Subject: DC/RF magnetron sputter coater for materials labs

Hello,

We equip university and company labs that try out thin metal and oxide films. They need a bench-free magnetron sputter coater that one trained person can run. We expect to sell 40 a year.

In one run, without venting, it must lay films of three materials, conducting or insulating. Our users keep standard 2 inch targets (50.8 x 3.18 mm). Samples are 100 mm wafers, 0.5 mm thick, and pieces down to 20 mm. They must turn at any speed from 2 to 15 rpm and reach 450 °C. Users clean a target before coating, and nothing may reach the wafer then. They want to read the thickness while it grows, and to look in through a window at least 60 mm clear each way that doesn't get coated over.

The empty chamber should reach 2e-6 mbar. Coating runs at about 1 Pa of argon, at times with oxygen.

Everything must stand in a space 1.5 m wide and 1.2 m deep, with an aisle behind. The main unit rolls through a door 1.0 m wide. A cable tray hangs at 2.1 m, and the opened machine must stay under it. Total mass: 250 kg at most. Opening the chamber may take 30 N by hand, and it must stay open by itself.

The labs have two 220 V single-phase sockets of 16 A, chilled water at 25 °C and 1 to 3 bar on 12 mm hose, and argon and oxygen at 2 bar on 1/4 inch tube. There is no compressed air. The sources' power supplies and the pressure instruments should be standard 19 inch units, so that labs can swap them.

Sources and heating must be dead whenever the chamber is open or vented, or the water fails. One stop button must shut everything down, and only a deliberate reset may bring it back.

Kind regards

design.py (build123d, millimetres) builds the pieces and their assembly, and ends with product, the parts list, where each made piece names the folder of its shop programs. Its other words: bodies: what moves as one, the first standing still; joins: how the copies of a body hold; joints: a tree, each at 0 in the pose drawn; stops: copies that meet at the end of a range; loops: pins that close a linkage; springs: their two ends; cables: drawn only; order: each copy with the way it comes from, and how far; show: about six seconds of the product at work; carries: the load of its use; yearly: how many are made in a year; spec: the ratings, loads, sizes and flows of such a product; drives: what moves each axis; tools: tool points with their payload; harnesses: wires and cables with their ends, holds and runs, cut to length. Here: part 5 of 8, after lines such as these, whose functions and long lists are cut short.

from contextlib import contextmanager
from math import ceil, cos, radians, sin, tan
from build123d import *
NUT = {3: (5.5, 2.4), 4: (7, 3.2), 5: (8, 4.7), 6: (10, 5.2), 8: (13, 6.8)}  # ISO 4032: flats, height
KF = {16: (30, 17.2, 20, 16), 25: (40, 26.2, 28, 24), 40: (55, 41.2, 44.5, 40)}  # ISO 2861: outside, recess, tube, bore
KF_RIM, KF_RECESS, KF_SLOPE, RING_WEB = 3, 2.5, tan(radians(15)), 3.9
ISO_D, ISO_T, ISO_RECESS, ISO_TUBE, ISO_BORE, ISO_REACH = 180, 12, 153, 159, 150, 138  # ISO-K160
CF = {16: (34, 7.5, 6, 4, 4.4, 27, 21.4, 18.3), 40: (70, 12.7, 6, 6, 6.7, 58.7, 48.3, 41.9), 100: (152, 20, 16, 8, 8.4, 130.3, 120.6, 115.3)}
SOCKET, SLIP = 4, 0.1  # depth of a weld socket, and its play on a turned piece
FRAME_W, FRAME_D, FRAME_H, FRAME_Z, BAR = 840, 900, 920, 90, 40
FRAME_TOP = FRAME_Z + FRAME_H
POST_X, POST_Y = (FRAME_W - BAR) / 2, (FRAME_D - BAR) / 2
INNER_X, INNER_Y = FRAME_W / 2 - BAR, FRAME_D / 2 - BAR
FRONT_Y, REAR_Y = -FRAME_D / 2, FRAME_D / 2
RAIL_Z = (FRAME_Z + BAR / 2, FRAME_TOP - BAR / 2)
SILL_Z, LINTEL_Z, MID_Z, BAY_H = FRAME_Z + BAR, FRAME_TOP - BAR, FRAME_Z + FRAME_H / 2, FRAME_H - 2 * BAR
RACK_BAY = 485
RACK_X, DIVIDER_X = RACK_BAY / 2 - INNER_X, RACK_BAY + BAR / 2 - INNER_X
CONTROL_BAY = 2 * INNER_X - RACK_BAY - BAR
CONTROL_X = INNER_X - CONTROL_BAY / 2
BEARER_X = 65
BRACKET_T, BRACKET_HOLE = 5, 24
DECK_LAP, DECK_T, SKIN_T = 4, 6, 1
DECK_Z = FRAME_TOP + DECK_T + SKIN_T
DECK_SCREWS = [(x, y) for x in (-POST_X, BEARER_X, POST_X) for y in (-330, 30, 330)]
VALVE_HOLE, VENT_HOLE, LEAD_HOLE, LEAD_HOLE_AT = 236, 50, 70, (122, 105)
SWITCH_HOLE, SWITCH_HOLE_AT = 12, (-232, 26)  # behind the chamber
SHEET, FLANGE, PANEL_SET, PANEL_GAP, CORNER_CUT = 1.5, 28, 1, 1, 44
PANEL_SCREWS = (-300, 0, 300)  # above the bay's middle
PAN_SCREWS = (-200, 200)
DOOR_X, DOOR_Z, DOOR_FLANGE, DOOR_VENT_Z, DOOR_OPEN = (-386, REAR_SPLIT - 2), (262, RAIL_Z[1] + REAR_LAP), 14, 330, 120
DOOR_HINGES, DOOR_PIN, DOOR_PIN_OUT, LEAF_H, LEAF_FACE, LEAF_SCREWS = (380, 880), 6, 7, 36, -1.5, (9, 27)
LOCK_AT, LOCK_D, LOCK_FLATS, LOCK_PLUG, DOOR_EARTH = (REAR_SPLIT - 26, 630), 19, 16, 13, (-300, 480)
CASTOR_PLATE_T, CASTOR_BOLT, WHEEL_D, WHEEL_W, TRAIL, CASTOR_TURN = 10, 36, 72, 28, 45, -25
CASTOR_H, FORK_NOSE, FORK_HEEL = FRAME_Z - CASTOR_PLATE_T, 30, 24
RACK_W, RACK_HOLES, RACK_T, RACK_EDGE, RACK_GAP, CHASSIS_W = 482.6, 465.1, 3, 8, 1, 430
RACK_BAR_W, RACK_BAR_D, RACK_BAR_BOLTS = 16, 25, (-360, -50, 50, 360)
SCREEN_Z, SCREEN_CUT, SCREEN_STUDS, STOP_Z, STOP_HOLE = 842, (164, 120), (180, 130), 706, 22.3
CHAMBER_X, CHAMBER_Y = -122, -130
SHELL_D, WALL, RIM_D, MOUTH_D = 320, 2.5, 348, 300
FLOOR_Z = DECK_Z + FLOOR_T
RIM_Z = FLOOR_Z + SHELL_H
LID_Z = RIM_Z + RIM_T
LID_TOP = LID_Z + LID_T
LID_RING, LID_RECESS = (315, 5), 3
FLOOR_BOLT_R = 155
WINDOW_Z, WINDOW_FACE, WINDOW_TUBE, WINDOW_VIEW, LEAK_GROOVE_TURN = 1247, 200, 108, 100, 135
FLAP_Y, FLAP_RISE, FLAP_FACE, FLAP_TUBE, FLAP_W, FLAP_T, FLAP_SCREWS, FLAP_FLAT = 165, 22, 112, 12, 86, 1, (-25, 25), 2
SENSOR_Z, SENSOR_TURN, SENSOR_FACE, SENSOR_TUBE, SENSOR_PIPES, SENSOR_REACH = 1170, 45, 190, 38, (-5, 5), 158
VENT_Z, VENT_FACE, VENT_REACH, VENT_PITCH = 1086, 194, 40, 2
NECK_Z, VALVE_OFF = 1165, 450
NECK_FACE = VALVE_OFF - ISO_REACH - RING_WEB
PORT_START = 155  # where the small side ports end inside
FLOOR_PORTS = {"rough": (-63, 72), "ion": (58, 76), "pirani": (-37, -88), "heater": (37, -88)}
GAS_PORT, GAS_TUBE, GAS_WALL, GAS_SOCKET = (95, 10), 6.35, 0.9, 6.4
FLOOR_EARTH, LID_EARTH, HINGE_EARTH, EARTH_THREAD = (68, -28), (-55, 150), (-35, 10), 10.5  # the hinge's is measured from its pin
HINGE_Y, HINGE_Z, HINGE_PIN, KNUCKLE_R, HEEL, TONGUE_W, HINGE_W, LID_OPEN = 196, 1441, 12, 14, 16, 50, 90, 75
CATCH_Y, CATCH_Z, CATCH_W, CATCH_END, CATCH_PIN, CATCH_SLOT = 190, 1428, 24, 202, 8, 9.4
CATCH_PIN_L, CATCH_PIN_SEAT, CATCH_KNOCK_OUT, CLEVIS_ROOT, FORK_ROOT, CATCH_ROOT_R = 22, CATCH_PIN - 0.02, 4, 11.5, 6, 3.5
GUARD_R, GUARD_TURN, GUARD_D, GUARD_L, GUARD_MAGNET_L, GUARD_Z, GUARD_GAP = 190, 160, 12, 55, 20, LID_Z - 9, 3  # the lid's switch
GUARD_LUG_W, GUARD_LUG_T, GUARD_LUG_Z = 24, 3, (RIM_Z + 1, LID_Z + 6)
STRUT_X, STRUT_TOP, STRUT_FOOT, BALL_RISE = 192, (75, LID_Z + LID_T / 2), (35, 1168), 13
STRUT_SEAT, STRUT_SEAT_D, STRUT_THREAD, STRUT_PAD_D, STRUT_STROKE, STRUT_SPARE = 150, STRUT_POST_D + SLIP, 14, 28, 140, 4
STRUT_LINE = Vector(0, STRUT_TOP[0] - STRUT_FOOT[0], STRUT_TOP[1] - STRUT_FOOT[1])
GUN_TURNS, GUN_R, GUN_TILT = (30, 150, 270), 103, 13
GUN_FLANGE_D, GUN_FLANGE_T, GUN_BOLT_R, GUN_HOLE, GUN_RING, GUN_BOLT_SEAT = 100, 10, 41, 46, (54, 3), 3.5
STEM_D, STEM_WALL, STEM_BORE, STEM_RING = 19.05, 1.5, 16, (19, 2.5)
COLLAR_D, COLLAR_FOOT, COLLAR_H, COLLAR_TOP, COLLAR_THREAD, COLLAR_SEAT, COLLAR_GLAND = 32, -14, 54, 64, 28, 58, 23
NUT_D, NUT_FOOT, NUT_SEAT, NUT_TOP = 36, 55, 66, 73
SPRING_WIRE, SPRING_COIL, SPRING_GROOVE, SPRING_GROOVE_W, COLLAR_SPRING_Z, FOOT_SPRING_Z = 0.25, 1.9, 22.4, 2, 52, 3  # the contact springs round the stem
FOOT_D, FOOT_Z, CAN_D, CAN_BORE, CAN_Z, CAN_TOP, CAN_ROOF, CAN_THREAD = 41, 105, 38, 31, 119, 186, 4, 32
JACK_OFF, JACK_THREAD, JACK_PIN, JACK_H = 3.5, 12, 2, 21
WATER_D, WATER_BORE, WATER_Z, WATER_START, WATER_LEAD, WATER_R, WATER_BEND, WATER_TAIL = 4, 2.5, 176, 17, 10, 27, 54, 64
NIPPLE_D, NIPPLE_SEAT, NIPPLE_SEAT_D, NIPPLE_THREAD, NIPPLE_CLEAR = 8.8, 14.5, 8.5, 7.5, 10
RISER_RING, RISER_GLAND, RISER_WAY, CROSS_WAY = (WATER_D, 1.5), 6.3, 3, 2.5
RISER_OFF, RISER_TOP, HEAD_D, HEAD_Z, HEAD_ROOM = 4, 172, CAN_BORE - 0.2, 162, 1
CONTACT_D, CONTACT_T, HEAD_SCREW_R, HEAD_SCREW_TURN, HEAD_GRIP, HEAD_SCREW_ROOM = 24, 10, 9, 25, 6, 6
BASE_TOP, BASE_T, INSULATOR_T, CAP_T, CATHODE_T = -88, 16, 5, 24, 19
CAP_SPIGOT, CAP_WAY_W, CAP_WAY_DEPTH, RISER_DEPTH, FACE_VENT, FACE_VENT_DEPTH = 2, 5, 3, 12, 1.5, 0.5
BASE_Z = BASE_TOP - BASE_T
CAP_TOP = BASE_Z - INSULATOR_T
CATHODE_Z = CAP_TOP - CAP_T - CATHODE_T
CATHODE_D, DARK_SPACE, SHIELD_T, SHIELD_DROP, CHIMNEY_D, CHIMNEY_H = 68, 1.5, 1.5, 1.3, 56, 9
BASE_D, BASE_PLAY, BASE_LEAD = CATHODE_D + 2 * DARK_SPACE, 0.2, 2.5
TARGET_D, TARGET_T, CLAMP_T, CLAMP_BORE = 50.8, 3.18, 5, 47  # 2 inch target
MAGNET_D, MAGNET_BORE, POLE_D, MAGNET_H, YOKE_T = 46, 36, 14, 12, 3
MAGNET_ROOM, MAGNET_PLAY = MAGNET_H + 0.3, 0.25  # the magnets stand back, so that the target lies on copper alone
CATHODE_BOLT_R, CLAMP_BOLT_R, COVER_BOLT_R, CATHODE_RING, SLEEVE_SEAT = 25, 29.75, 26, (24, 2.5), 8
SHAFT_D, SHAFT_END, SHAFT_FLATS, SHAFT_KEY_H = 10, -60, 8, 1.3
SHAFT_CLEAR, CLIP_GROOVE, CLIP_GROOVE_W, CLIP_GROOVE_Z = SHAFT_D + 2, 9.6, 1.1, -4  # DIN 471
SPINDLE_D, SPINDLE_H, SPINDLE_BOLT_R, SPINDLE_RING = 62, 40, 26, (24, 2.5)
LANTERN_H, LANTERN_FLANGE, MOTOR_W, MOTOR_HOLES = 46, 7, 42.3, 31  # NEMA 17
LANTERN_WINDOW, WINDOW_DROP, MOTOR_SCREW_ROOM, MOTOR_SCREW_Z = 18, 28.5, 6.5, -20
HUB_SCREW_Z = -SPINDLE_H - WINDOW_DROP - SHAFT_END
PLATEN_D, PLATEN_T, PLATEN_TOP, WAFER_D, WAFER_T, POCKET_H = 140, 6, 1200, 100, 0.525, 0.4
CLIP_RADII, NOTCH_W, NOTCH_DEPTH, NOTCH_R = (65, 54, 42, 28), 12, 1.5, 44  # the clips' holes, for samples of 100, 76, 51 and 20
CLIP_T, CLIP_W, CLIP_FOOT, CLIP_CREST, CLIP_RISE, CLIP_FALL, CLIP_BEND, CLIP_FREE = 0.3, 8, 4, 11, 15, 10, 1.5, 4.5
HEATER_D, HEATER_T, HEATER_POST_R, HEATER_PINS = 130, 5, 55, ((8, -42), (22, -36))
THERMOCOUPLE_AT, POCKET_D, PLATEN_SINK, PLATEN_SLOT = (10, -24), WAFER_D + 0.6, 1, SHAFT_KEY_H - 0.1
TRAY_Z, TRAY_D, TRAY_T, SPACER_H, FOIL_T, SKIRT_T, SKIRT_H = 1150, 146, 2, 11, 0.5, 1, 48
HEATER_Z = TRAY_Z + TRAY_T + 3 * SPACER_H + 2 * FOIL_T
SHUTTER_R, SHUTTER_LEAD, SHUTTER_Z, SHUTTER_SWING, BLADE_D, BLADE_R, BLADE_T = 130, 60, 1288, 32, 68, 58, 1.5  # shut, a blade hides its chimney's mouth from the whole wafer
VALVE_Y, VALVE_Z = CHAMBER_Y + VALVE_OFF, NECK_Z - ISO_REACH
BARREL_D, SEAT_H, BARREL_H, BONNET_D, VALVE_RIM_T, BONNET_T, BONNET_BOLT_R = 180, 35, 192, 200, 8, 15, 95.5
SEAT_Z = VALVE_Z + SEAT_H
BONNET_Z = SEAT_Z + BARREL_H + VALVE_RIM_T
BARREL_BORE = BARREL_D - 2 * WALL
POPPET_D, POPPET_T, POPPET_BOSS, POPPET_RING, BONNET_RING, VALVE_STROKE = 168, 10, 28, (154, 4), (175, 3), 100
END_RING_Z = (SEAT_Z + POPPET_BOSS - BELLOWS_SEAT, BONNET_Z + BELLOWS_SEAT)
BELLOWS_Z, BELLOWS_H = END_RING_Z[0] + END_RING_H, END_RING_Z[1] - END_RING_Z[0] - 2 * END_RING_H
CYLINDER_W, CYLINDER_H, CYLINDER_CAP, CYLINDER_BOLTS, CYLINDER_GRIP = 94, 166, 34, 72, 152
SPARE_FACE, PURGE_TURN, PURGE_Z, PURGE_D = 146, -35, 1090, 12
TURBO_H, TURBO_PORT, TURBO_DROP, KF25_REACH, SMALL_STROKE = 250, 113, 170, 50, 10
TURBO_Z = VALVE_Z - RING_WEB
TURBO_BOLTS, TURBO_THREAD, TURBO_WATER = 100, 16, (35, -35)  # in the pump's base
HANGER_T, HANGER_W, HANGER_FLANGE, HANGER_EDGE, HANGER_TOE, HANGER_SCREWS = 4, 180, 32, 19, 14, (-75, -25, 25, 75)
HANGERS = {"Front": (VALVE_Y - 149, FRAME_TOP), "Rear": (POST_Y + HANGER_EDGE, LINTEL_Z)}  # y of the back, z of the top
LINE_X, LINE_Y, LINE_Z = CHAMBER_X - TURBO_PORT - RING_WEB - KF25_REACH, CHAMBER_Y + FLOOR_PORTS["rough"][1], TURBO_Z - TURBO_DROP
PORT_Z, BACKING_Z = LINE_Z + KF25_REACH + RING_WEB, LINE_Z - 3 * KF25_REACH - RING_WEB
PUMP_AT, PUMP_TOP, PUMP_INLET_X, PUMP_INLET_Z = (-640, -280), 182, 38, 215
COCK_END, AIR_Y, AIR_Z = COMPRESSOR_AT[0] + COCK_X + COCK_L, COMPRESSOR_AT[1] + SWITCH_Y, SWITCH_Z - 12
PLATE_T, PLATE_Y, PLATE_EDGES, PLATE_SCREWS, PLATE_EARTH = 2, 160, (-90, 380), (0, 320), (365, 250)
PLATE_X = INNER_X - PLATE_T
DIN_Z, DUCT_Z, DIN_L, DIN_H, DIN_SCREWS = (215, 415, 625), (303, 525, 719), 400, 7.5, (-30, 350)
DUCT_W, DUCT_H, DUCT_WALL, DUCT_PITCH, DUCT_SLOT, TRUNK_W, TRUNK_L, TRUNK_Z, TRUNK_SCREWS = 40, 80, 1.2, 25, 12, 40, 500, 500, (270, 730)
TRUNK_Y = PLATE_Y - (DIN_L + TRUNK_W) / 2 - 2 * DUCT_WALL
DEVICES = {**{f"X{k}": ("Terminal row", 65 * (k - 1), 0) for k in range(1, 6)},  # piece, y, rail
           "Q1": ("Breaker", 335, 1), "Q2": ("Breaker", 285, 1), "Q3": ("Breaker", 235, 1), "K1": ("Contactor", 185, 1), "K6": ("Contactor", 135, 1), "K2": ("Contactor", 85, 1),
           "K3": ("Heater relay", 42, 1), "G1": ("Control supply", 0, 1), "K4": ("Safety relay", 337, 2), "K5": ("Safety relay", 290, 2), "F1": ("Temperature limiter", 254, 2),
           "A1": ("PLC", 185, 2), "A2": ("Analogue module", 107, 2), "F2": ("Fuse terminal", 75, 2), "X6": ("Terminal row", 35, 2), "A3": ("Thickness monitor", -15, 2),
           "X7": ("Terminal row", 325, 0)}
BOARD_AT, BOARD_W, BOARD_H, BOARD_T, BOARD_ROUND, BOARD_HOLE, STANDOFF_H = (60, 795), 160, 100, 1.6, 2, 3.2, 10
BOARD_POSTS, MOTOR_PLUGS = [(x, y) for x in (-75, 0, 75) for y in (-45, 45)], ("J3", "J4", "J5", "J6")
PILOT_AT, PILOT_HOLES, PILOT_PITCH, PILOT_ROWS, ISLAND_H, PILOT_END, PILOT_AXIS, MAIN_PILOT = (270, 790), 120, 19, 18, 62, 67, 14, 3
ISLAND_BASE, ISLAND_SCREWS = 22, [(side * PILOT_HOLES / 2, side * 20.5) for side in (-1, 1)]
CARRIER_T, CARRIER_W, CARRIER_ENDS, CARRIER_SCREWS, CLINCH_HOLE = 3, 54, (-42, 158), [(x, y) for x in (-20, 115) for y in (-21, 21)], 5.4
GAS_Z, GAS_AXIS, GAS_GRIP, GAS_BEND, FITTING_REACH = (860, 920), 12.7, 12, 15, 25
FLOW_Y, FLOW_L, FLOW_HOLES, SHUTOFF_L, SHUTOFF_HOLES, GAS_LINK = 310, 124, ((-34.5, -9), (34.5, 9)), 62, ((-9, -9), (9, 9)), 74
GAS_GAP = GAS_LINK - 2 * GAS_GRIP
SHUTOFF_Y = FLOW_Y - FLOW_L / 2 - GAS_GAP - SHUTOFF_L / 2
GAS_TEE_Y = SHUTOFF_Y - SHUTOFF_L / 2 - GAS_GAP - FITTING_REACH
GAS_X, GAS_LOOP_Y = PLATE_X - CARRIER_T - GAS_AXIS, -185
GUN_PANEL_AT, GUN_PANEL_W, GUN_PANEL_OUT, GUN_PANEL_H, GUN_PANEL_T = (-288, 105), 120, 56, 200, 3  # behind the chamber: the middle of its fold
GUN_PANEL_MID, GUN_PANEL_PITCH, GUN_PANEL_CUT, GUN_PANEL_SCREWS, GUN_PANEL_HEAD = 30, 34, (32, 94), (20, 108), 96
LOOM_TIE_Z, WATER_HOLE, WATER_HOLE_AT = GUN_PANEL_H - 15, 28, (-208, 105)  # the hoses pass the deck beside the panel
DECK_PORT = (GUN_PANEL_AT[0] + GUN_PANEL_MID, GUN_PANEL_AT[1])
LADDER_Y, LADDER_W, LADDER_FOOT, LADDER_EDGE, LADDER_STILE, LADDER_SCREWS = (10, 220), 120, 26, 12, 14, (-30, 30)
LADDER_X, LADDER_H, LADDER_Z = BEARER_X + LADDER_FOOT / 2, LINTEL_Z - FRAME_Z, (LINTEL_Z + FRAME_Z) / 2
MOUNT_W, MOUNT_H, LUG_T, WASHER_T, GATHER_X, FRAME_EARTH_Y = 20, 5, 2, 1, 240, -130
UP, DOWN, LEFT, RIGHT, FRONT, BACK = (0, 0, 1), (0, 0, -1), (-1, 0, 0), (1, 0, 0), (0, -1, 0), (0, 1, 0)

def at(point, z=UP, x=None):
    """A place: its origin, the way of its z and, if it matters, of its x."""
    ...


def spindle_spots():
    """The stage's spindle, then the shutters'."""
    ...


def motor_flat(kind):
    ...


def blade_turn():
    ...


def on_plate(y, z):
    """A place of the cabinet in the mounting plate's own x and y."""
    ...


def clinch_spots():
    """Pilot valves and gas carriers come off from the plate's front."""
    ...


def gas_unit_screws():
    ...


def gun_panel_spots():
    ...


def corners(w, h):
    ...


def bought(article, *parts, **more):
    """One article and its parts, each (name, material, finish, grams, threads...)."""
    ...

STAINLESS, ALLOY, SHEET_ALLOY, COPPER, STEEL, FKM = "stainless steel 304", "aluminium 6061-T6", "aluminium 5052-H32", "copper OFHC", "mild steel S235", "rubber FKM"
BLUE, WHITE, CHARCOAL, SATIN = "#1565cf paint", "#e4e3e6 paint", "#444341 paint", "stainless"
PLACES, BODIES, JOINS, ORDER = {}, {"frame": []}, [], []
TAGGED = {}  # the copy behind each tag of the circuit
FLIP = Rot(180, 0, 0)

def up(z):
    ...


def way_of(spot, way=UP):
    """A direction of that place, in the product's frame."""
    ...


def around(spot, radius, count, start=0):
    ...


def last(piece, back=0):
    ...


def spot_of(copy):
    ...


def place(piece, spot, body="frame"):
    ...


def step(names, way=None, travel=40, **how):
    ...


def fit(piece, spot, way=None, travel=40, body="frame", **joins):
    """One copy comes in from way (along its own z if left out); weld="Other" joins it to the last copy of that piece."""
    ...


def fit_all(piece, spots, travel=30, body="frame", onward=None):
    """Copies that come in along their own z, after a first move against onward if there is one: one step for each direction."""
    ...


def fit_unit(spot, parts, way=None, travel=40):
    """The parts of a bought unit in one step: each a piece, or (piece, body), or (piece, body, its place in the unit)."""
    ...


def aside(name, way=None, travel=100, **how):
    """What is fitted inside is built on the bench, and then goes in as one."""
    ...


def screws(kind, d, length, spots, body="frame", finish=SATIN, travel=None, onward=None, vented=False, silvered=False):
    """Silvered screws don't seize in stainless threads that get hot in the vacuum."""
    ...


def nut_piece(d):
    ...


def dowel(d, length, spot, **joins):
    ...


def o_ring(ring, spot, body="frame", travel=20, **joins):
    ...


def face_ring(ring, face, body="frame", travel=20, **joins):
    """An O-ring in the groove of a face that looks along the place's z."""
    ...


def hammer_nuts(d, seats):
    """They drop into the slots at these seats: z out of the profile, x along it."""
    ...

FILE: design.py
@contextmanager
def slot_screwed(seats, kind, d, length, grip, painted=False, **way_in):
    """What is fitted inside is screwed to hammer nuts; a painted sheet is earthed by a toothed washer under its first screw."""
    hammer_nuts(d, seats)
    yield
    heads = [seat * up(grip) for seat in seats]
    if painted:
        fit_all("Toothed washer", heads[:1], length, **way_in)
        heads[0] *= up(WASHER_T)
    screws(kind, d, length, heads, **way_in)


def kf_ring(size, face):
    """Lays a centring ring on a KF face that looks along the place's z, and gives the place of the flange that meets it."""
    bought(f"centring ring for KF{size} flanges, with FKM O-ring", (f"KF ring {size}", STAINLESS, SATIN, size / 4), (f"KF seal {size}", FKM, "black rubber", size / 7))
    fit_unit(face * up(RING_WEB / 2), [f"KF ring {size}", f"KF seal {size}"], travel=8)
    return face * up(RING_WEB) * FLIP


def kf_clamp(size, face, turn, *flanges, onward=()):
    """Its halves close from both sides; onward is the first one's further way, where its side is not open."""
    halves, spot = (f"KF clamp {size}", f"KF strap {size}"), face * up(RING_WEB / 2) * Rot(0, 0, turn)
    bought(f"clamp for KF{size} flanges, two halves, wing nut", *[(half, "aluminium", SATIN, size) for half in halves])
    for half, reach, further in zip(halves, (KF[size][0] / 2 + 20, -KF[size][0] / 2 - 6), (onward, ())):
        name = place(half, spot)
        step([name], path=[way_of(spot, (0, reach, 0)), *further])
        JOINS.extend([name, flange, "clamp"] for flange in flanges)


def claws(face, turns, travel, reach, *flanges, onward=None):
    """Double claw clamps round a joint; their bolts come inward by reach, then by travel against the place's z; onward is a bolt's further way, by its turn."""
    for turn in turns:
        spot = face * up(RING_WEB / 2) * Rot(0, 0, turn) * Pos(ISO_D / 2, 0)
        for jaw, lift, out, flange in zip(("Claw nut", "Claw bolt"), (-2.5, travel), (8, reach), flanges):
            name = place(jaw, spot)
            step([name], path=[way_of(spot, (0, 0, lift)), way_of(spot, (out, 0, 0)), *((onward or {}).get(turn, []) if lift > 0 else [])])
            JOINS.append([name, flange, "clamp"])


def cf_gasket(size, face):
    bought(f"copper gasket CF{size}", (f"CF gasket {size}", COPPER, "copper", {16: 2.7, 40: 13, 100: 58}[size]))
    fit(f"CF gasket {size}", face, travel=10)


def cf_bolts(size, face):
    return around(face, CF[size][5] / 2, CF[size][2], 180 / CF[size][2])


CHAMBER = Pos(CHAMBER_X, CHAMBER_Y)
VALVE = Pos(CHAMBER_X, VALVE_Y)
HINGE = CHAMBER * Pos(0, HINGE_Y, HINGE_Z)
CATCH = CHAMBER * Pos(0, -CATCH_Y, CATCH_Z)
GUARD = CHAMBER * Rot(0, 0, GUARD_TURN) * Pos(GUARD_R, 0)
STRUT_HEAD, STRUT_HEEL = [CHAMBER * at((STRUT_X, *end), STRUT_LINE, RIGHT) for end in (STRUT_TOP, STRUT_FOOT)]
GUN_SEATS = [CHAMBER * Rot(0, 0, turn) * Pos(GUN_R, 0, LID_TOP) for turn in GUN_TURNS]
GUNS = [seat * up(GUN_FLANGE_T) * Rot(0, GUN_TILT, 0) for seat in GUN_SEATS]
SPINDLES = dict(zip(("stage", "shutter 1", "shutter 2", "shutter 3"), [CHAMBER * up(DECK_Z) * spot for spot in spindle_spots()]))
DOOR_AXIS, DOOR_LOCK = Pos(DOOR_X[0], REAR_Y + DOOR_PIN_OUT), at((LOCK_AT[0], REAR_Y + SHEET, LOCK_AT[1]), BACK)

CASTOR_CORNERS = [(INNER_X, INNER_Y), (-INNER_X, INNER_Y), (-INNER_X, -INNER_Y), (INNER_X, -INNER_Y)]
CASTORS = [Pos(*corner) * Rot(0, 0, CASTOR_TURN) for corner in CASTOR_CORNERS]
AXLE = at((0, -TRAIL, WHEEL_D / 2), RIGHT)
GUN_PANEL = Pos(*GUN_PANEL_AT, DECK_Z) * Rot(0, 0, 180)
PLATE = at((PLATE_X, PLATE_Y, MID_Z), LEFT, FRONT)
STOP = at((CONTROL_X, FRONT_Y + PANEL_SET, STOP_Z), FRONT)


def side_port(axis, turn, reach, z):
    """The face of a port in an upright wall: z looks outward, y up."""
    return axis * Rot(0, 0, turn) * at((reach, 0, z), RIGHT, BACK)


WINDOW = side_port(CHAMBER, 270, WINDOW_FACE, WINDOW_Z)
NECK = side_port(CHAMBER, 90, NECK_FACE, NECK_Z)
SENSOR = side_port(CHAMBER, SENSOR_TURN, SENSOR_FACE, SENSOR_Z)
VENT = CHAMBER * at((VENT_FACE, 0, VENT_Z), RIGHT, DOWN)
FLAP = CHAMBER * at((-FLAP_FACE, -FLAP_Y, WINDOW_Z + FLAP_RISE), LEFT, UP)
SPARE = side_port(VALVE, 90, SPARE_FACE, NECK_Z)
PORTS = {use: CHAMBER * Pos(*spot, PORT_Z) * FLIP for use, spot in FLOOR_PORTS.items()}
SMALL_VALVES = {"roughing valve": PORTS["rough"] * up(RING_WEB) * FLIP * Rot(0, 0, 180),
                "foreline valve": Pos(LINE_X, VALVE_Y, LINE_Z - KF25_REACH - RING_WEB) * Rot(0, 0, -90)}
PUMP_INLET = Pos(PUMP_AT[0] + PUMP_INLET_X, LINE_Y, PUMP_INLET_Z)
AIR_INLET = at((PANEL_SET - FRAME_W / 2, AIR_Y, AIR_Z), LEFT)


def bracket(corner, one, other):
    """A corner bracket whose legs run along these two ways."""
    seats = [at(Vector(corner) + Vector(along) * BRACKET_HOLE, out, along) for along, out in ((one, other), (other, one))]
    with slot_screwed(seats, "Cap", 6, 16, BRACKET_T, travel=55):
        fit("Corner bracket", at(corner, other, one), list((Vector(one) + Vector(other)).normalized()), 20)


def fit_frame():
    for y in (-POST_Y, POST_Y):
        if y > 0:
            for x, z in [(x, z) for x in (-POST_X, POST_X) for z in RAIL_Z] + [(BEARER_X, RAIL_Z[1])]:
                fit("Side rail", at((x, -INNER_Y, z), BACK))
        fit("Post", Pos(-POST_X, y, FRAME_Z), BACK)
        for z in RAIL_Z:
            fit("Cross rail", at((-INNER_X, y, z), RIGHT), BACK)
        fit("Post", Pos(POST_X, y, FRAME_Z), RIGHT)
    fit("Divider", Pos(DIVIDER_X, -POST_Y, SILL_Z), FRONT, 60)
    for z, rail, inward in ((SILL_Z, RAIL_Z[0], UP), (LINTEL_Z, RAIL_Z[1], DOWN)):
        for side in (-1, 1):
            bracket((side * POST_X, -INNER_Y, z), BACK, inward)
            bracket((side * POST_X, INNER_Y, z), FRONT, inward)
            bracket((side * INNER_X, POST_Y, z), (-side, 0, 0), inward)
        bracket((INNER_X, -POST_Y, z), LEFT, inward)
        bracket((DIVIDER_X + BAR / 2, -POST_Y, z), RIGHT, inward)
        bracket((-INNER_X, -INNER_Y, rail), RIGHT, BACK)
    for side in (-1, 1):
        bracket((BEARER_X + BAR / 2, side * INNER_Y, RAIL_Z[1]), RIGHT, (0, -side, 0))
    for y in LADDER_Y:
        with slot_screwed([at((BEARER_X, y + off, LINTEL_Z), DOWN, BACK) for off in LADDER_SCREWS], "Button", 5, 12, SHEET):
            fit("Cable ladder", at((LADDER_X, y, LADDER_Z), LEFT, FRONT), DOWN)
    seats = [at((side * POST_X, s, FRAME_Z), DOWN, BACK) for side in (-1, 1) for s in PAN_SCREWS]
    seats += [at((s, side * POST_Y, FRAME_Z), DOWN, RIGHT) for side in (-1, 1) for s in PAN_SCREWS]
    with slot_screwed(seats, "Button", 5, 12, SHEET):
        fit("Floor pan", up(FRAME_Z - SHEET), DOWN)
    feet = [Pos(BEARER_X, y + off, FRAME_Z) for y in LADDER_Y for off in LADDER_SCREWS]
    screws("Button", 5, 10, [foot * up(-SHEET) * FLIP for foot in feet])
    fit_all(nut_piece(5), [foot * up(SHEET) for foot in feet], 50)
    earth = at((INNER_X, FRAME_EARTH_Y, RAIL_Z[0]), LEFT, BACK)
    hammer_nuts(5, [earth])
    earth_stud("frame", earth)
    for k, (corner, castor) in enumerate(zip(CASTOR_CORNERS, CASTORS), 1):
        plate = Pos(*corner, CASTOR_H) * Rot(0, 0, 90 * (k - 1))
        seats = [plate * at((-CASTOR_BOLT, BAR / 2, CASTOR_PLATE_T), DOWN, RIGHT), plate * at((BAR / 2, -CASTOR_BOLT, CASTOR_PLATE_T), DOWN, BACK)]
        with slot_screwed(seats, "Sunk", 6, 20, CASTOR_PLATE_T):
            fit("Castor plate", plate, DOWN)
        screws("Sunk", 8, 25, [plate * Pos(BAR / 2, BAR / 2) * FLIP])
        fit_unit(castor, ["Castor stem", ("Castor fork", f"castor {k}"), ("Castor wheel", f"wheel {k}", AXLE)], DOWN)  # with thread locker
    for piece, side in (("Left rack bar", -1), ("Right rack bar", 1)):
        x, inward = RACK_X + side * RACK_BAY / 2, (-side, 0, 0)
        with slot_screwed([at((x, -POST_Y, MID_Z + z), inward, UP) for z in RACK_BAR_BOLTS], "Cap", 5, 20, RACK_BAR_W - 6, travel=70):
            fit(piece, Pos(x, FRONT_Y + RACK_T, MID_Z), FRONT)


def fit_deck():
    with slot_screwed([at((x, y, FRAME_TOP), UP, BACK) for x, y in DECK_SCREWS], "Sunk", 6, 16, DECK_T):
        fit("Deck", up(FRAME_TOP))
    screws("Sunk", 8, 20, [Pos(x, y, FRAME_TOP + DECK_T) for x, y in corners(2 * POST_X, 2 * POST_Y)])
    fit("Deck skin", up(FRAME_TOP + DECK_T), glue="Deck")
    fit("Deck bush", Pos(*LEAD_HOLE_AT, FRAME_TOP), DOWN, 60, press="Deck")
    fit("Hose bush", Pos(*WATER_HOLE_AT, FRAME_TOP), DOWN, 60, press="Deck")
    fit("Lead bush", Pos(*SWITCH_HOLE_AT, FRAME_TOP), DOWN, 60, press="Deck")


def fit_chamber():
    with aside("chamber", UP, 200):  # TIG welded, from inside where the torch reaches
        fit("Chamber floor", CHAMBER * up(DECK_Z))
        for port in PORTS.values():
            fit("Floor port", port, weld="Chamber floor")
        fit("Gas inlet", CHAMBER * Pos(*GAS_PORT, GAS_Z[0] + FITTING_REACH - GAS_GRIP), DOWN, weld="Chamber floor")
        fit("Chamber shell", CHAMBER * up(FLOOR_Z), weld="Chamber floor")
        fit("Chamber rim", CHAMBER * up(RIM_Z), weld="Chamber shell")
        with aside("window port", FRONT, 60):
            fit("Window tube", WINDOW * up(SOCKET - CF[100][1]))
            fit("Flap tube", FLAP * up(FLAP_W / 2 + 1.5 - FLAP_FACE), weld="Window tube")
            fit("Flap flange", FLAP, weld="Flap tube")
            fit("Window baffle", WINDOW * up(FLAP_Y + 9 - WINDOW_FACE), weld="Window tube")
            fit("Window flange", WINDOW, weld="Window tube")
        JOINS.append(["Window tube-1", "Chamber shell-1", "weld"])
        fit("Neck tube", NECK * up(SOCKET - ISO_T), weld="Chamber shell")
        fit("Neck flange", NECK, weld="Neck tube")
        fit("Sensor tube", SENSOR * up(PORT_START - SENSOR_FACE), weld="Chamber shell")
        fit("Sensor flange", SENSOR, weld="Sensor tube")
        fit("Vent port", VENT, weld="Chamber shell")
        fit("Shell strut post", CHAMBER * at((SHELL_D / 2, *STRUT_FOOT), RIGHT), weld="Chamber shell")
        fit("Hinge block", HINGE, BACK, weld="Chamber rim")
        fit("Catch clevis", CATCH * up(RIM_Z - CATCH_Z), FRONT, weld="Chamber rim")
        fit("Switch lug", GUARD * up(GUARD_LUG_Z[0]), way_of(GUARD, RIGHT), weld="Chamber rim")
    seats = around(CHAMBER * up(FRAME_TOP) * FLIP, FLOOR_BOLT_R, 6)
    fit_all("Floor washer", seats, 200)  # they lock the screws, and earth the painted deck
    screws("Cap", 8, 16, [seat * up(WASHER_T) for seat in seats], travel=200)
    earth_stud("chamber", CHAMBER * Pos(*FLOOR_EARTH, DECK_Z) * FLIP)


def fit_spindle(body, top, kind):
    foot, flange = top * up(-SPINDLE_H), top * up(-SPINDLE_H - LANTERN_H)
    swing = Rot(0, 0, -SHUTTER_SWING / 2 * (kind == "Shutter"))
    with aside(body + " spindle", DOWN, 500):
        _, quill = fit_unit(top, ["Ferrofluid seal", ("Seal quill", body)])
        face_ring(SPINDLE_RING, top)
        with aside(body + " shaft", UP, 70):  # only its smooth, chamfered end passes the quill's O-rings
            JOINS.append([fit(kind + " shaft", top, body=body), quill, "clamp"])
            fit("Circlip", top * up(CLIP_GROOVE_Z), DOWN, 60, body, snap=kind + " shaft")
        fit(kind + " coupling", top * up(SHAFT_END) * swing, DOWN, body=body, clamp=kind + " shaft")  # the hub's slit and screw are left out
        with aside(body + " drive", DOWN, 50):
            fit("Motor lantern", foot)
            fit_unit(flange, [kind + " motor", (kind + " motor shaft", body, swing)], DOWN)
            screws("Cap", 3, 30, [foot * Pos(x, y, MOTOR_SCREW_Z) for x, y in corners(MOTOR_HOLES, MOTOR_HOLES)])
        head, length = ("Cap", 20) if kind == "Shutter" else ("Set", 6)
        screws(head, 3, length, [top * swing * at((motor_flat(kind) + length, 0, SHAFT_END + HUB_SCREW_Z), RIGHT)], body)  # with thread locker
    screws("Cap", 5, 55, around(foot * up(-LANTERN_FLANGE) * FLIP, SPINDLE_BOLT_R, 4), travel=400)


def fit_stage():
    for body, top in SPINDLES.items():
        fit_spindle(body, top, body.split()[0].title())
    for use in ("rough", "ion", "pirani"):
        fit("Port hood", CHAMBER * Pos(*FLOOR_PORTS[use], FLOOR_Z), travel=420, rests="Chamber floor")
    posts = around(CHAMBER, HEATER_POST_R, 3, 90)
    fit_all("Heater post", [post * up(FLOOR_Z) for post in posts], 420)
    with aside("heater tray", UP, 320):
        fit("Heater tray", CHAMBER * up(TRAY_Z))
        fit("Heater skirt", CHAMBER * up(TRAY_Z), weld="Heater tray")
    for level in range(3):
        z = TRAY_Z + TRAY_T + level * (SPACER_H + FOIL_T)
        fit_all("Ceramic spacer", [post * up(z) for post in posts], 300)
        if level < 2:
            fit("Heat shield", CHAMBER * up(z + SPACER_H), travel=300)
    fit_unit(CHAMBER * up(HEATER_Z), ["Heater", ("Thermocouple", "frame", Pos(*THERMOCOUPLE_AT))], travel=320)
    screws("Cap", 4, 45, [post * up(HEATER_Z + HEATER_T / 2) for post in posts], vented=True)
    wire_heater()
    table = CHAMBER * up(PLATEN_TOP)
    fit("Platen", table * up(-PLATEN_T), travel=260, body="stage")
    screws("Sunk", 4, 12, [table * up(-PLATEN_SINK)], "stage", vented=True, silvered=True)
    fit("Wafer", table * up(-POCKET_H), travel=260, body="stage", rests="Platen")  # two clips also press it down
    fit_all("Sample clip", around(table, CLIP_RADII[0], 2), 260, "stage")
    screws("Button", 3, 6, around(table * up(CLIP_T), CLIP_RADII[0], 2), "stage", silvered=True)
    for body, top in list(SPINDLES.items())[1:]:
        hub = top * up(SHUTTER_Z - DECK_Z)
        fit("Shutter blade", hub * Rot(0, 0, blade_turn()), travel=170, body=body)
        fit("Blade washer", hub * up(BLADE_T), travel=170, body=body)
        screws("Cap", 4, 10, [hub * up(BLADE_T + 1.5)], body, vented=True)


def fit_ports():
    cf_gasket(16, FLAP)
    fit_unit(FLAP * FLIP, ["Flap drive", ("Flap knob", "flap")], LEFT, 160)
    for spot in cf_bolts(16, FLAP * up(-CF[16][1]) * FLIP):
        screws("Cap", 4, 14, [spot], onward=(0, 0, 30 if spot.position.Z > FLAP.position.Z - 1 else -30))
    flap = WINDOW * up(FLAP_Y - FLAP_FLAT - FLAP_T - WINDOW_FACE)
    fit("Window flap", flap, BACK, 50, "flap")
    screws("Button", 3, 6, [flap * Pos(x, FLAP_RISE) * FLIP for x in FLAP_SCREWS], "flap", travel=50)
    cf_gasket(100, WINDOW)
    fit_unit(WINDOW * FLIP, ["Viewport", "Viewport glass"], FRONT)
    for spot in cf_bolts(100, WINDOW * up(-CF[100][1]) * FLIP):
        fit(nut_piece(8), spot * Rot(0, 0, 30), way_of(spot, RIGHT), 20)
    screws("Set", 8, 45, cf_bolts(100, WINDOW * up(CF[100][1] - 2.5)), finish="blackened steel")
    cf_gasket(40, SENSOR)
    caps = [("Sensor pipe cap", "frame", Pos(0, y, -SENSOR_REACH) * FLIP) for y in SENSOR_PIPES]
    fit_unit(SENSOR * Rot(0, 180, 0), ["Thickness sensor", *caps], way_of(SENSOR), 110)
    screws("Cap", 6, 25, cf_bolts(40, SENSOR * up(CF[40][1])))
    kf_ring(16, VENT)
    fit_unit(VENT * up(RING_WEB), ["Vent valve", ("Vent knob", "vent")])
    kf_clamp(16, VENT, 70, "Vent port-1", "Vent valve-1")


def fit_main_valve():
    bonnet, cylinder, inlet = VALVE * up(BONNET_Z), VALVE * up(BONNET_Z + BONNET_T), side_port(VALVE, 270, ISO_REACH, NECK_Z)
    outlet = VALVE * up(VALVE_Z) * FLIP
    fit_unit(NECK * up(RING_WEB / 2), ["ISO ring", "ISO seal"])
    with aside("main valve", BACK, 60):
        fit("Valve seat", outlet)
        foot = fit("Neck flange", outlet, weld="Valve seat")
        fit("Valve barrel", VALVE * up(SEAT_Z), weld="Valve seat")
        fit("Valve branch", inlet * up(SOCKET - ISO_T), travel=70, weld="Valve barrel")
        mouth = fit("Neck flange", inlet, weld="Valve branch")
        fit("Spare port", SPARE, weld="Valve barrel")
        purge = VALVE * Rot(0, 0, PURGE_TURN) * Pos(BARREL_BORE / 2 - 0.5, 0, PURGE_Z)
        fit("Purge elbow", purge, way_of(purge, RIGHT), weld="Valve barrel")
        fit("Valve rim", bonnet * up(-VALVE_RIM_T), weld="Valve barrel")
        face_ring(BONNET_RING, bonnet)
        with aside("valve insert", UP, 220):
            fit("Valve bonnet", bonnet)
            with aside("bellows", DOWN, 40):
                upper = fit("Bellows ring", VALVE * up(END_RING_Z[1]) * FLIP)
                fit("Valve bellows", VALVE * up(BELLOWS_Z), DOWN, weld="Bellows ring")  # a laser seam round the ring's lip
                fit("Bellows ring", VALVE * up(END_RING_Z[0]), DOWN, body="main valve")
            JOINS.append([upper, "Valve bonnet-1", "weld"])  # TIG
            fit("Valve plate", VALVE * up(SEAT_Z), DOWN, body="main valve", weld="Bellows ring")  # TIG
            fit_unit(cylinder, ["Valve cylinder", ("Valve piston", "main valve")], travel=220)  # a key in the piston tightens the rod, whose thread lies in air
            screws("Cap", 8, 160, [cylinder * Pos(x, y, CYLINDER_GRIP) for x, y in corners(CYLINDER_BOLTS, CYLINDER_BOLTS)])
            face_ring(POPPET_RING, VALVE * up(SEAT_Z) * FLIP, "main valve", snap="Valve plate")  # the dovetail keeps the ring
        for spot in around(bonnet * up(-VALVE_RIM_T) * FLIP, BONNET_BOLT_R, 6):
            screws("Cap", 4, 14, [spot])
        fit("Relief valve", kf_ring(40, SPARE), BACK)
        kf_clamp(40, SPARE, 270, "Spare port-1", "Relief valve-1")
    claws(inlet, range(0, 360, 60), 50, 8, mouth, "Neck flange-1", onward={240: [[-60, 0, 0]]})
    fit_unit(outlet * up(RING_WEB / 2), ["ISO ring", "ISO seal"], travel=80)
    fit_unit(VALVE * up(TURBO_Z) * Rot(0, 0, 180), ["Turbopump", ("Turbopump rotor", "turbo rotor")], DOWN, 80)
    claws(outlet, [turn for turn in range(0, 360, 45) if turn != 270], 90, 80, foot, "Turbopump-1")  # none over the rear rail


def fit_hangers():
    """They are shimmed to the pump as it hangs, so that they put no strain on the chamber's neck."""
    (front, deck), (rear, rail) = HANGERS.values()
    fit("Front hanger", at((CHAMBER_X, front, deck), BACK, UP), DOWN, 260)
    screws("Button", 6, 20, [Pos(CHAMBER_X + x, front + HANGER_EDGE, DECK_Z) for x in HANGER_SCREWS], onward=(200, 0, 0))
    fit_all(nut_piece(6), [Pos(CHAMBER_X + x, front + HANGER_EDGE, deck - HANGER_T) * FLIP for x in HANGER_SCREWS], 30, onward=(-220, 0, -20))
    with slot_screwed([at((CHAMBER_X + x, POST_Y, rail), DOWN, RIGHT) for x in HANGER_SCREWS], "Cap", 6, 14, HANGER_T, onward=(200, 0, 0)), aside("rear hanger", DOWN, 260):
        fit("Rear hanger", at((CHAMBER_X, rear, rail), FRONT, UP))
    seats = [VALVE * Pos(x, y, TURBO_Z - TURBO_H) * FLIP for x, y in corners(TURBO_BOLTS, TURBO_BOLTS)]
    for seat in seats:
        fit("Pump shim", seat, RIGHT if seat.position.X > CHAMBER_X else LEFT, 60)
    fit_all("Floor washer", [seat * up(WASHER_T + HANGER_T) for seat in seats])
    screws("Cap", 8, 18, [seat * up(2 * WASHER_T + HANGER_T) for seat in seats])


def fit_foreline():
    kf_clamp(25, PORTS["ion"], -53, fit("Ion gauge", kf_ring(25, PORTS["ion"]), DOWN, 170), "Floor port-2", onward=[[50, 0, 0]])
    kf_clamp(25, PORTS["pirani"], 113, fit("Pirani gauge", kf_ring(25, PORTS["pirani"]), DOWN, 170), "Floor port-3")
    feedthrough = kf_ring(25, PORTS["heater"])
    kf_clamp(25, feedthrough, -67, fit_unit(feedthrough, ["Heater feedthrough", "Feedthrough guide"], DOWN, 170)[0], "Floor port-4")
    # The second Pirani gauge stands between the turbopump and its valve, so that it reads the exhaust whether that is open or shut
    exhaust, tee = at((CHAMBER_X - TURBO_PORT, VALVE_Y, LINE_Z), LEFT, UP), Pos(LINE_X, VALVE_Y, LINE_Z)
    kf_ring(25, exhaust)
    kf_clamp(25, exhaust, 0, fit("Foreline tee", tee, LEFT, 20), "Turbopump-1")
    step([place("Pirani gauge", kf_ring(25, tee * up(KF25_REACH)))], path=[[0, 0, 10], [-50, 0, 0], [0, -150, -100], [-150, 0, 0]])
    kf_clamp(25, tee * up(KF25_REACH), 180, "Pirani gauge-2", "Foreline tee-1")
    for (body, spot), face, turn, host in zip(SMALL_VALVES.items(), (PORTS["rough"], tee * up(-KF25_REACH) * FLIP), (-110, 180), ("Floor port-1", "Foreline tee-1")):
        kf_ring(25, face)
        fit_unit(spot, ["Angle valve", ("Angle valve poppet", body)], way_of(face), 20)
        kf_clamp(25, face, turn, last("Angle valve"), host, onward=[[22, 0, 0], [0, -85, 0]] if body == "roughing valve" else ())
    elbow, junction = Pos(LINE_X, LINE_Y, LINE_Z), Pos(LINE_X, LINE_Y, BACKING_Z + KF25_REACH) * Rot(0, 0, 90)
    inlet, under = elbow * at((KF25_REACH + RING_WEB, 0, 0), LEFT, BACK), elbow * up(-KF25_REACH) * FLIP
    kf_ring(25, inlet)
    kf_clamp(25, inlet, 0, fit("Foreline elbow", elbow, LEFT, 20), "Angle valve-1")
    kf_ring(25, under)
    kf_clamp(25, under, 180, fit("Foreline tee", junction, DOWN, 20), "Foreline elbow-1")
    ends = {host: spot_of(host) * at((KF25_REACH, 0, z), RIGHT, UP) for host, z in (("Foreline tee-2", 0), ("Angle valve-2", -KF25_REACH))}
    for face in ends.values():
        kf_ring(25, face)
    fit("Foreline hose", ends["Foreline tee-2"] * up(RING_WEB), LEFT, 50)  # it is squeezed to pass the rings
    for host, face in ends.items():
        kf_clamp(25, face, 180, "Foreline hose-1", host)


def fit_gun(number, seat, gun):
    rise, sink = way_of(gun), way_of(gun, DOWN)
    face, base, yoke = gun * up(CATHODE_Z), gun * up(BASE_Z), gun * up(CATHODE_Z + CATHODE_T - CAP_SPIGOT - YOKE_T)
    with aside(f"gun port {number}", UP, 30):
        fit("Gun flange", seat, body="lid")
        fit("Gun collar", gun, body="lid", weld="Gun flange")
        fit("Contact spring", gun * up(COLLAR_SPRING_Z), body="lid", snap="Gun collar")
        face_ring(GUN_RING, seat * FLIP, "lid")
    screws("Cap", 6, 12, around(seat * up(GUN_BOLT_SEAT), GUN_BOLT_R, 6, 30), "lid")
    with aside(f"gun {number}", sink, 215):
        with aside(f"cathode {number}"):
            fit("Cathode cap", face * up(CATHODE_T), body="lid")
            fit("Magnet yoke", yoke, sink, body="lid", braze="Cathode cap")  # first, with a hotter filler, in a jig that sets its ports over the ways
            fit("Cathode block", face, sink, body="lid", braze="Cathode cap")
            for side in (-1, 1):
                fit("Water riser", gun * Pos(0, side * RISER_OFF, CAP_TOP - RISER_DEPTH), body="lid", braze="Cathode cap")
        face_ring(CATHODE_RING, gun * up(CAP_TOP), "lid", 300)
        fit("Gun insulator", gun * up(CAP_TOP), travel=300, body="lid")
        with aside(f"stem {number}", rise, 300):
            fit("Gun base", base, body="lid")
            fit("Gun stem", gun * up(BASE_TOP - SOCKET), body="lid", weld="Gun base")
            face_ring(CATHODE_RING, base * FLIP, "lid")
        fit_all("Bolt sleeve", around(base * up(SLEEVE_SEAT), CATHODE_BOLT_R, 4, 45), body="lid")
        screws("Cap", 4, 25, around(base * up(SLEEVE_SEAT + 3), CATHODE_BOLT_R, 4, 45), "lid", vented=True)
        fit("Gun cover", gun * up(BASE_TOP), travel=280, body="lid")
        screws("Button", 3, 6, around(gun * up(BASE_TOP + 1), COVER_BOLT_R, 2), "lid", vented=True)
        fit("Stem liner", gun * up(CAP_TOP), travel=300, body="lid")
    o_ring(STEM_RING, gun * up(COLLAR_SEAT + 1.5), "lid", 130)
    fit("Gun ferrule", gun * up(COLLAR_SEAT + 3), travel=130, body="lid")
    fit("Gun nut", gun * up(NUT_FOOT), travel=130, body="lid")
    fit("Stop collar", gun * up(NUT_TOP) * Rot(0, 0, 180), travel=80, body="lid", clamp="Gun stem")
    with aside(f"foot {number}", rise, 80):
        fit("Gun foot", gun * up(FOOT_Z), body="lid")
        fit("Contact spring", gun * up(FOOT_Z + FOOT_SPRING_Z), sink, body="lid", snap="Gun foot")
    screws("Set", 4, 8, [gun * at((-STEM_D / 2 - 8, 0, z), LEFT) for z in ((NUT_SEAT + NUT_TOP) / 2, (FOOT_Z + CAN_Z) / 2)], "lid", "blackened steel")
    with aside(f"head {number}", rise, 40):  # it is pushed down until the risers' ends seat in it
        fit("Gun contact", gun * up(HEAD_Z - CONTACT_T), body="lid")
        fit("Contact socket", gun * Pos(JACK_OFF, 0, HEAD_Z - CONTACT_T), body="lid", solder="Gun contact")
        for side in (-1, 1):
            o_ring(RISER_RING, gun * Pos(0, side * RISER_OFF, HEAD_Z + RISER_RING[1] / 2), "lid")
        fit("Water head", gun * up(HEAD_Z), body="lid")
        screws("Cap", 3, 12, around(gun * up(HEAD_Z + HEAD_GRIP), HEAD_SCREW_R, 2, HEAD_SCREW_TURN), "lid", travel=30)
    screws("Set", 3, 6, [gun * at((0, side * CONTACT_D / 2, HEAD_Z - CONTACT_T / 2), (0, side, 0)) for side in (-1, 1)], "lid")
    fit("Gun can", gun * up(CAN_Z), travel=70, body="lid")
    fit("Gun jack", gun * Pos(JACK_OFF, 0, CAN_TOP), body="lid")
    for side in (-1, 1):
        spot = gun * Pos(0, side * WATER_START, WATER_Z) * Rot(0, 0, side * 90)
        fit("Water nipple", gun * at((0, side * NIPPLE_SEAT, WATER_Z), (0, side, 0)), travel=15, body="lid")
        fit("Water tube", spot, way_of(spot, RIGHT), 10, "lid", press="Water nipple")


def fit_target(number, gun):
    sink, face = way_of(gun, DOWN), gun * up(CATHODE_Z)
    for piece in ("Centre magnet", "Ring magnet"):  # the yoke behind the wall draws them onto the floors of their rooms
        JOINS.append([fit(piece, face * up(MAGNET_ROOM - MAGNET_H), sink, 25, "lid"), f"Magnet yoke-{number}", "magnet"])
    fit("Target", face * up(-TARGET_T), sink, 15, "lid")
    fit("Target clamp", face * up(-CLAMP_T), sink, 15, "lid")
    screws("Sunk", 3, 10, around(face * up(-CLAMP_T) * FLIP, CLAMP_BOLT_R, 4), "lid", vented=True)
    fit("Ground shield", face * up(-CLAMP_T - DARK_SPACE), sink, 68, "lid")
    screws("Button", 3, 6, [gun * at((0, side * (BASE_D / 2 + SHIELD_T), BASE_Z + BASE_T / 2), (0, side, 0)) for side in (-1, 1)], "lid", vented=True)


def fit_in_lug(piece, z, lug_z, body="frame"):
    """A threaded barrel between two nuts."""
    fit("Switch nut", GUARD * up(lug_z + GUARD_LUG_T), body=body)
    fit(piece, GUARD * up(z), DOWN, 25, body)
    fit("Switch nut", GUARD * up(lug_z) * FLIP, travel=50, body=body)


def fit_lid():
    fit_in_lug("Lid switch", GUARD_Z - GUARD_L, GUARD_LUG_Z[0])
    face_ring(LID_RING, CHAMBER * up(LID_Z), snap="Chamber rim")  # the dovetail keeps the ring
    fit("Swing bolt", CATCH, body="catch")
    dowel(CATCH_PIN, CATCH_PIN_L, CATCH * at((CATCH_W / 2 - CATCH_PIN_L, 0, 0), RIGHT), press="Catch clevis")
    with aside("lid", UP, 170):
        fit("Lid", CHAMBER * up(LID_Z), body="lid")
        fit("Hinge tongue", HINGE, BACK, body="lid", weld="Lid")  # tacked with the lid on the bare rim and the pin in, so that the lid shuts flat
        fit("Lid strut post", CHAMBER * at((STRUT_SEAT, *STRUT_TOP), RIGHT), body="lid", weld="Lid")
        fit("Catch fork", CATCH * up(LID_Z - CATCH_Z), FRONT, body="lid", weld="Lid")
        fit("Switch lug", GUARD * up(GUARD_LUG_Z[1]), way_of(GUARD, RIGHT), body="lid", weld="Lid")
        fit_in_lug("Lid magnet", GUARD_Z + GUARD_GAP, GUARD_LUG_Z[1], "lid")
        for side in (-1, 1):
            fit("Hinge bush", HINGE * at((side * (TONGUE_W / 2 - 15), 0, 0), (side, 0, 0)), travel=20, body="lid", press="Hinge tongue")
        for number, (seat, gun) in enumerate(zip(GUN_SEATS, GUNS), 1):
            fit_gun(number, seat, gun)
        for number, gun in enumerate(GUNS, 1):
            fit_target(number, gun)
    dowel(HINGE_PIN, HINGE_W, HINGE * at((-HINGE_W / 2, 0, 0), RIGHT))
    screws("Set", 5, 8, [HINGE * Pos((HINGE_W + TONGUE_W) / 4, 0, HINGE_PIN / 2 + 8)])
    step([place("Strut stud", STRUT_HEAD, "lid"), place("Strut socket", STRUT_HEAD, "strut tube"), place("Strut tube", STRUT_HEAD, "strut tube"),
          place("Strut rod", STRUT_HEEL, "strut rod"), place("Strut lock", STRUT_HEEL, "strut rod"), place("Strut stud", STRUT_HEEL)], RIGHT, 30)
    fit("Catch knob", CATCH * up(LID_TOP - CATCH_Z), travel=25, body="catch knob")


def plate_spot(y, z, out=0):
    return PLATE * Pos(*on_plate(y, z), out)


def earth_stud(tag, face, sheet=0, body="frame"):
    """An M5 screw through a sheet, or a stud in a thread, locked by a toothed washer and a nut; the lugs lie between that and a second nut."""
    if sheet:
        screws("Button", 5, 16, [face * up(-sheet) * FLIP], body)
    else:
        screws("Set", 5, 25, [face * up(16)], body, travel=200)
    fit("Toothed washer", face, body=body)
    TAGGED[tag] = fit(nut_piece(5), face * up(WASHER_T), body=body)
    fit(nut_piece(5), face * up(WASHER_T + NUT[5][1] + LUG_T), body=body)

def fit_controls():
    with slot_screwed([at((INNER_X, y, z), LEFT, BACK) for y in PLATE_SCREWS for z in RAIL_Z], "Button", 5, 12, PLATE_T), aside("mounting plate", LEFT, 40):
        fit("Mounting plate", PLATE)
        for spot in clinch_spots():
            fit("Clinch nut", PLATE * spot * up(-PLATE_T) * FLIP, travel=10, press="Mounting plate")
    fit_all("Wiring duct", [plate_spot(PLATE_Y, z) for z in DUCT_Z])
    fit("Trunk duct", plate_spot(TRUNK_Y, TRUNK_Z) * Rot(0, 0, 90))
    fit_all("DIN rail", [plate_spot(PLATE_Y, z) for z in DIN_Z])
    spots = [(y, z) for y in DIN_SCREWS for z in DUCT_Z + DIN_Z] + [(TRUNK_Y, z) for z in TRUNK_SCREWS]
    screws("Button", 4, 8, [plate_spot(*spot, 1) for spot in spots], travel=DUCT_H + 20)
    fit_all(nut_piece(4), [plate_spot(*spot, -PLATE_T) * FLIP for spot in spots], 10)
    for tag, (piece, y, rail) in DEVICES.items():
        TAGGED[tag] = fit(piece, plate_spot(y, DIN_Z[rail], DIN_H), travel=130)
        JOINS.append([TAGGED[tag], f"DIN rail-{rail + 1}", "snap"])
    earth_stud("plate", plate_spot(*PLATE_EARTH), PLATE_T)
    posts = [plate_spot(*BOARD_AT) * Pos(*spot) for spot in BOARD_POSTS]
    fit_all("Board standoff", posts)
    screws("Button", 3, 6, [post * up(-PLATE_T) * FLIP for post in posts])
    fit("Drive board", plate_spot(*BOARD_AT, STANDOFF_H))
    screws("Button", 3, 6, [post * up(STANDOFF_H + BOARD_T) for post in posts], travel=130)
    fit("Pilot valves", plate_spot(*PILOT_AT))
    screws("Cap", 4, 30, [plate_spot(*PILOT_AT, ISLAND_BASE) * Pos(*spot) for spot in ISLAND_SCREWS], travel=80)


def fit_gas():
    link = lambda y, z: at((GAS_X, y, z), FRONT)
    outlet = SHUTOFF_Y - SHUTOFF_L / 2 + GAS_GRIP
    for k, z in enumerate(GAS_Z, 1):
        carrier = plate_spot(FLOW_Y, z)
        with aside(f"gas stick {k}", LEFT, 140):
            fit("Flow controller", carrier * up(CARRIER_T))
            fit("Gas link", link(FLOW_Y + FLOW_L / 2 + GAS_GAP + GAS_GRIP, z), BACK, 20, crimp="Flow controller")
            fit("Gas link", link(FLOW_Y - FLOW_L / 2 + GAS_GRIP, z), travel=20, crimp="Flow controller")
            fit("Gas valve", plate_spot(SHUTOFF_Y, z, CARRIER_T), FRONT, 20, crimp="Gas link")
            fit("Gas carrier", carrier, RIGHT, 20)
            screws("Sunk", 4, 8, [carrier * Pos(*spot) * FLIP for spot in gas_unit_screws()])
        screws("Button", 4, 8, [carrier * Pos(*spot, CARRIER_T) for spot in CARRIER_SCREWS], travel=140)
    with aside("gas tee", FRONT, 20):
        fit("Gas tee", plate_spot(GAS_TEE_Y, GAS_Z[0], PLATE_X - GAS_X))
        JOINS.append([fit("Gas link", link(outlet, GAS_Z[0]), BACK, crimp="Gas tee"), "Gas valve-1", "crimp"])
        JOINS.append([fit("Gas branch", plate_spot(outlet, GAS_Z[1], PLATE_X - GAS_X), UP, crimp="Gas tee"), "Gas valve-2", "crimp"])


def fit_gas_line():
    fit("Gas elbow", CHAMBER * Pos(*GAS_PORT, GAS_Z[0]) * Rot(0, 0, -90), DOWN, 20, crimp="Gas inlet")
    step([place("Gas line", Pos(GAS_X, GAS_TEE_Y - FITTING_REACH + GAS_GRIP, GAS_Z[0]))], path=[[0, -20, 0], [-15, 0, 0], [0, 0, -25], [-70, 0, 0], [0, 0, -120], [0, -100, 0]])
    JOINS.extend(["Gas line-1", fitting, "crimp"] for fitting in ("Gas tee-1", "Gas elbow-1"))


def through_sheet(piece, nut, outside, travel=30, nut_travel=8, thick=SHEET):
    """A fitting whose shoulder lies on the outside of a sheet, and its nut behind."""
    fit(nut, outside * up(-thick) * FLIP, travel=nut_travel)
    return fit(piece, outside, travel=travel)


def fit_gun_panel():
    with aside("gun panel", UP, 60):
        fit("Gun panel", GUN_PANEL)
        for spot in gun_panel_spots():
            through_sheet("Coax bulkhead", "Coax nut", GUN_PANEL * Pos(*spot, GUN_PANEL_T), thick=GUN_PANEL_T)
    screws("Button", 4, 10, [Pos(*DECK_PORT, DECK_Z + GUN_PANEL_T) * Pos(*spot) for spot in corners(*GUN_PANEL_SCREWS)])


def fit_tray(piece, middle, inward, width):
    """The panel slides freely into its bay; shims then fill the gap at each screw."""
    panel = at(Vector(middle) + Vector(inward) * PANEL_SET, inward, Vector(UP).cross(Vector(inward)))
    seats = [panel * at((side * width / 2, y, BAR / 2 - PANEL_SET), (-side, 0, 0), BACK) for side in (-1, 1) for y in PANEL_SCREWS]
    with slot_screwed(seats, "Button", 5, 12, PANEL_GAP + SHEET, painted=True, onward=Vector(inward) * 100):
        fit(piece, panel, way_of(panel, DOWN))
        step([place("Panel shim", seat) for seat in seats], path=[list(Vector(inward) * 20), [0, 0, -25], list(Vector(inward) * 100)])


def fit_control_panel():
    fit_tray("Control panel", (CONTROL_X, FRONT_Y, MID_Z), BACK, CONTROL_BAY)
    screen = STOP * Pos(0, SCREEN_Z - STOP_Z)
    fit_unit(screen, ["Touch panel", "Touch glass"], travel=50)
    JOINS.append(["Touch glass-1", "Touch panel-1", "glue"])
    fit_all(nut_piece(4), [screen * Pos(x, y, -SHEET) * FLIP for x, y in corners(*SCREEN_STUDS)], 100)
    fit_unit(STOP, ["Stop button", ("Stop head", "stop button")], travel=60)
    fit("Panel ring", STOP * up(-SHEET) * FLIP, travel=55)
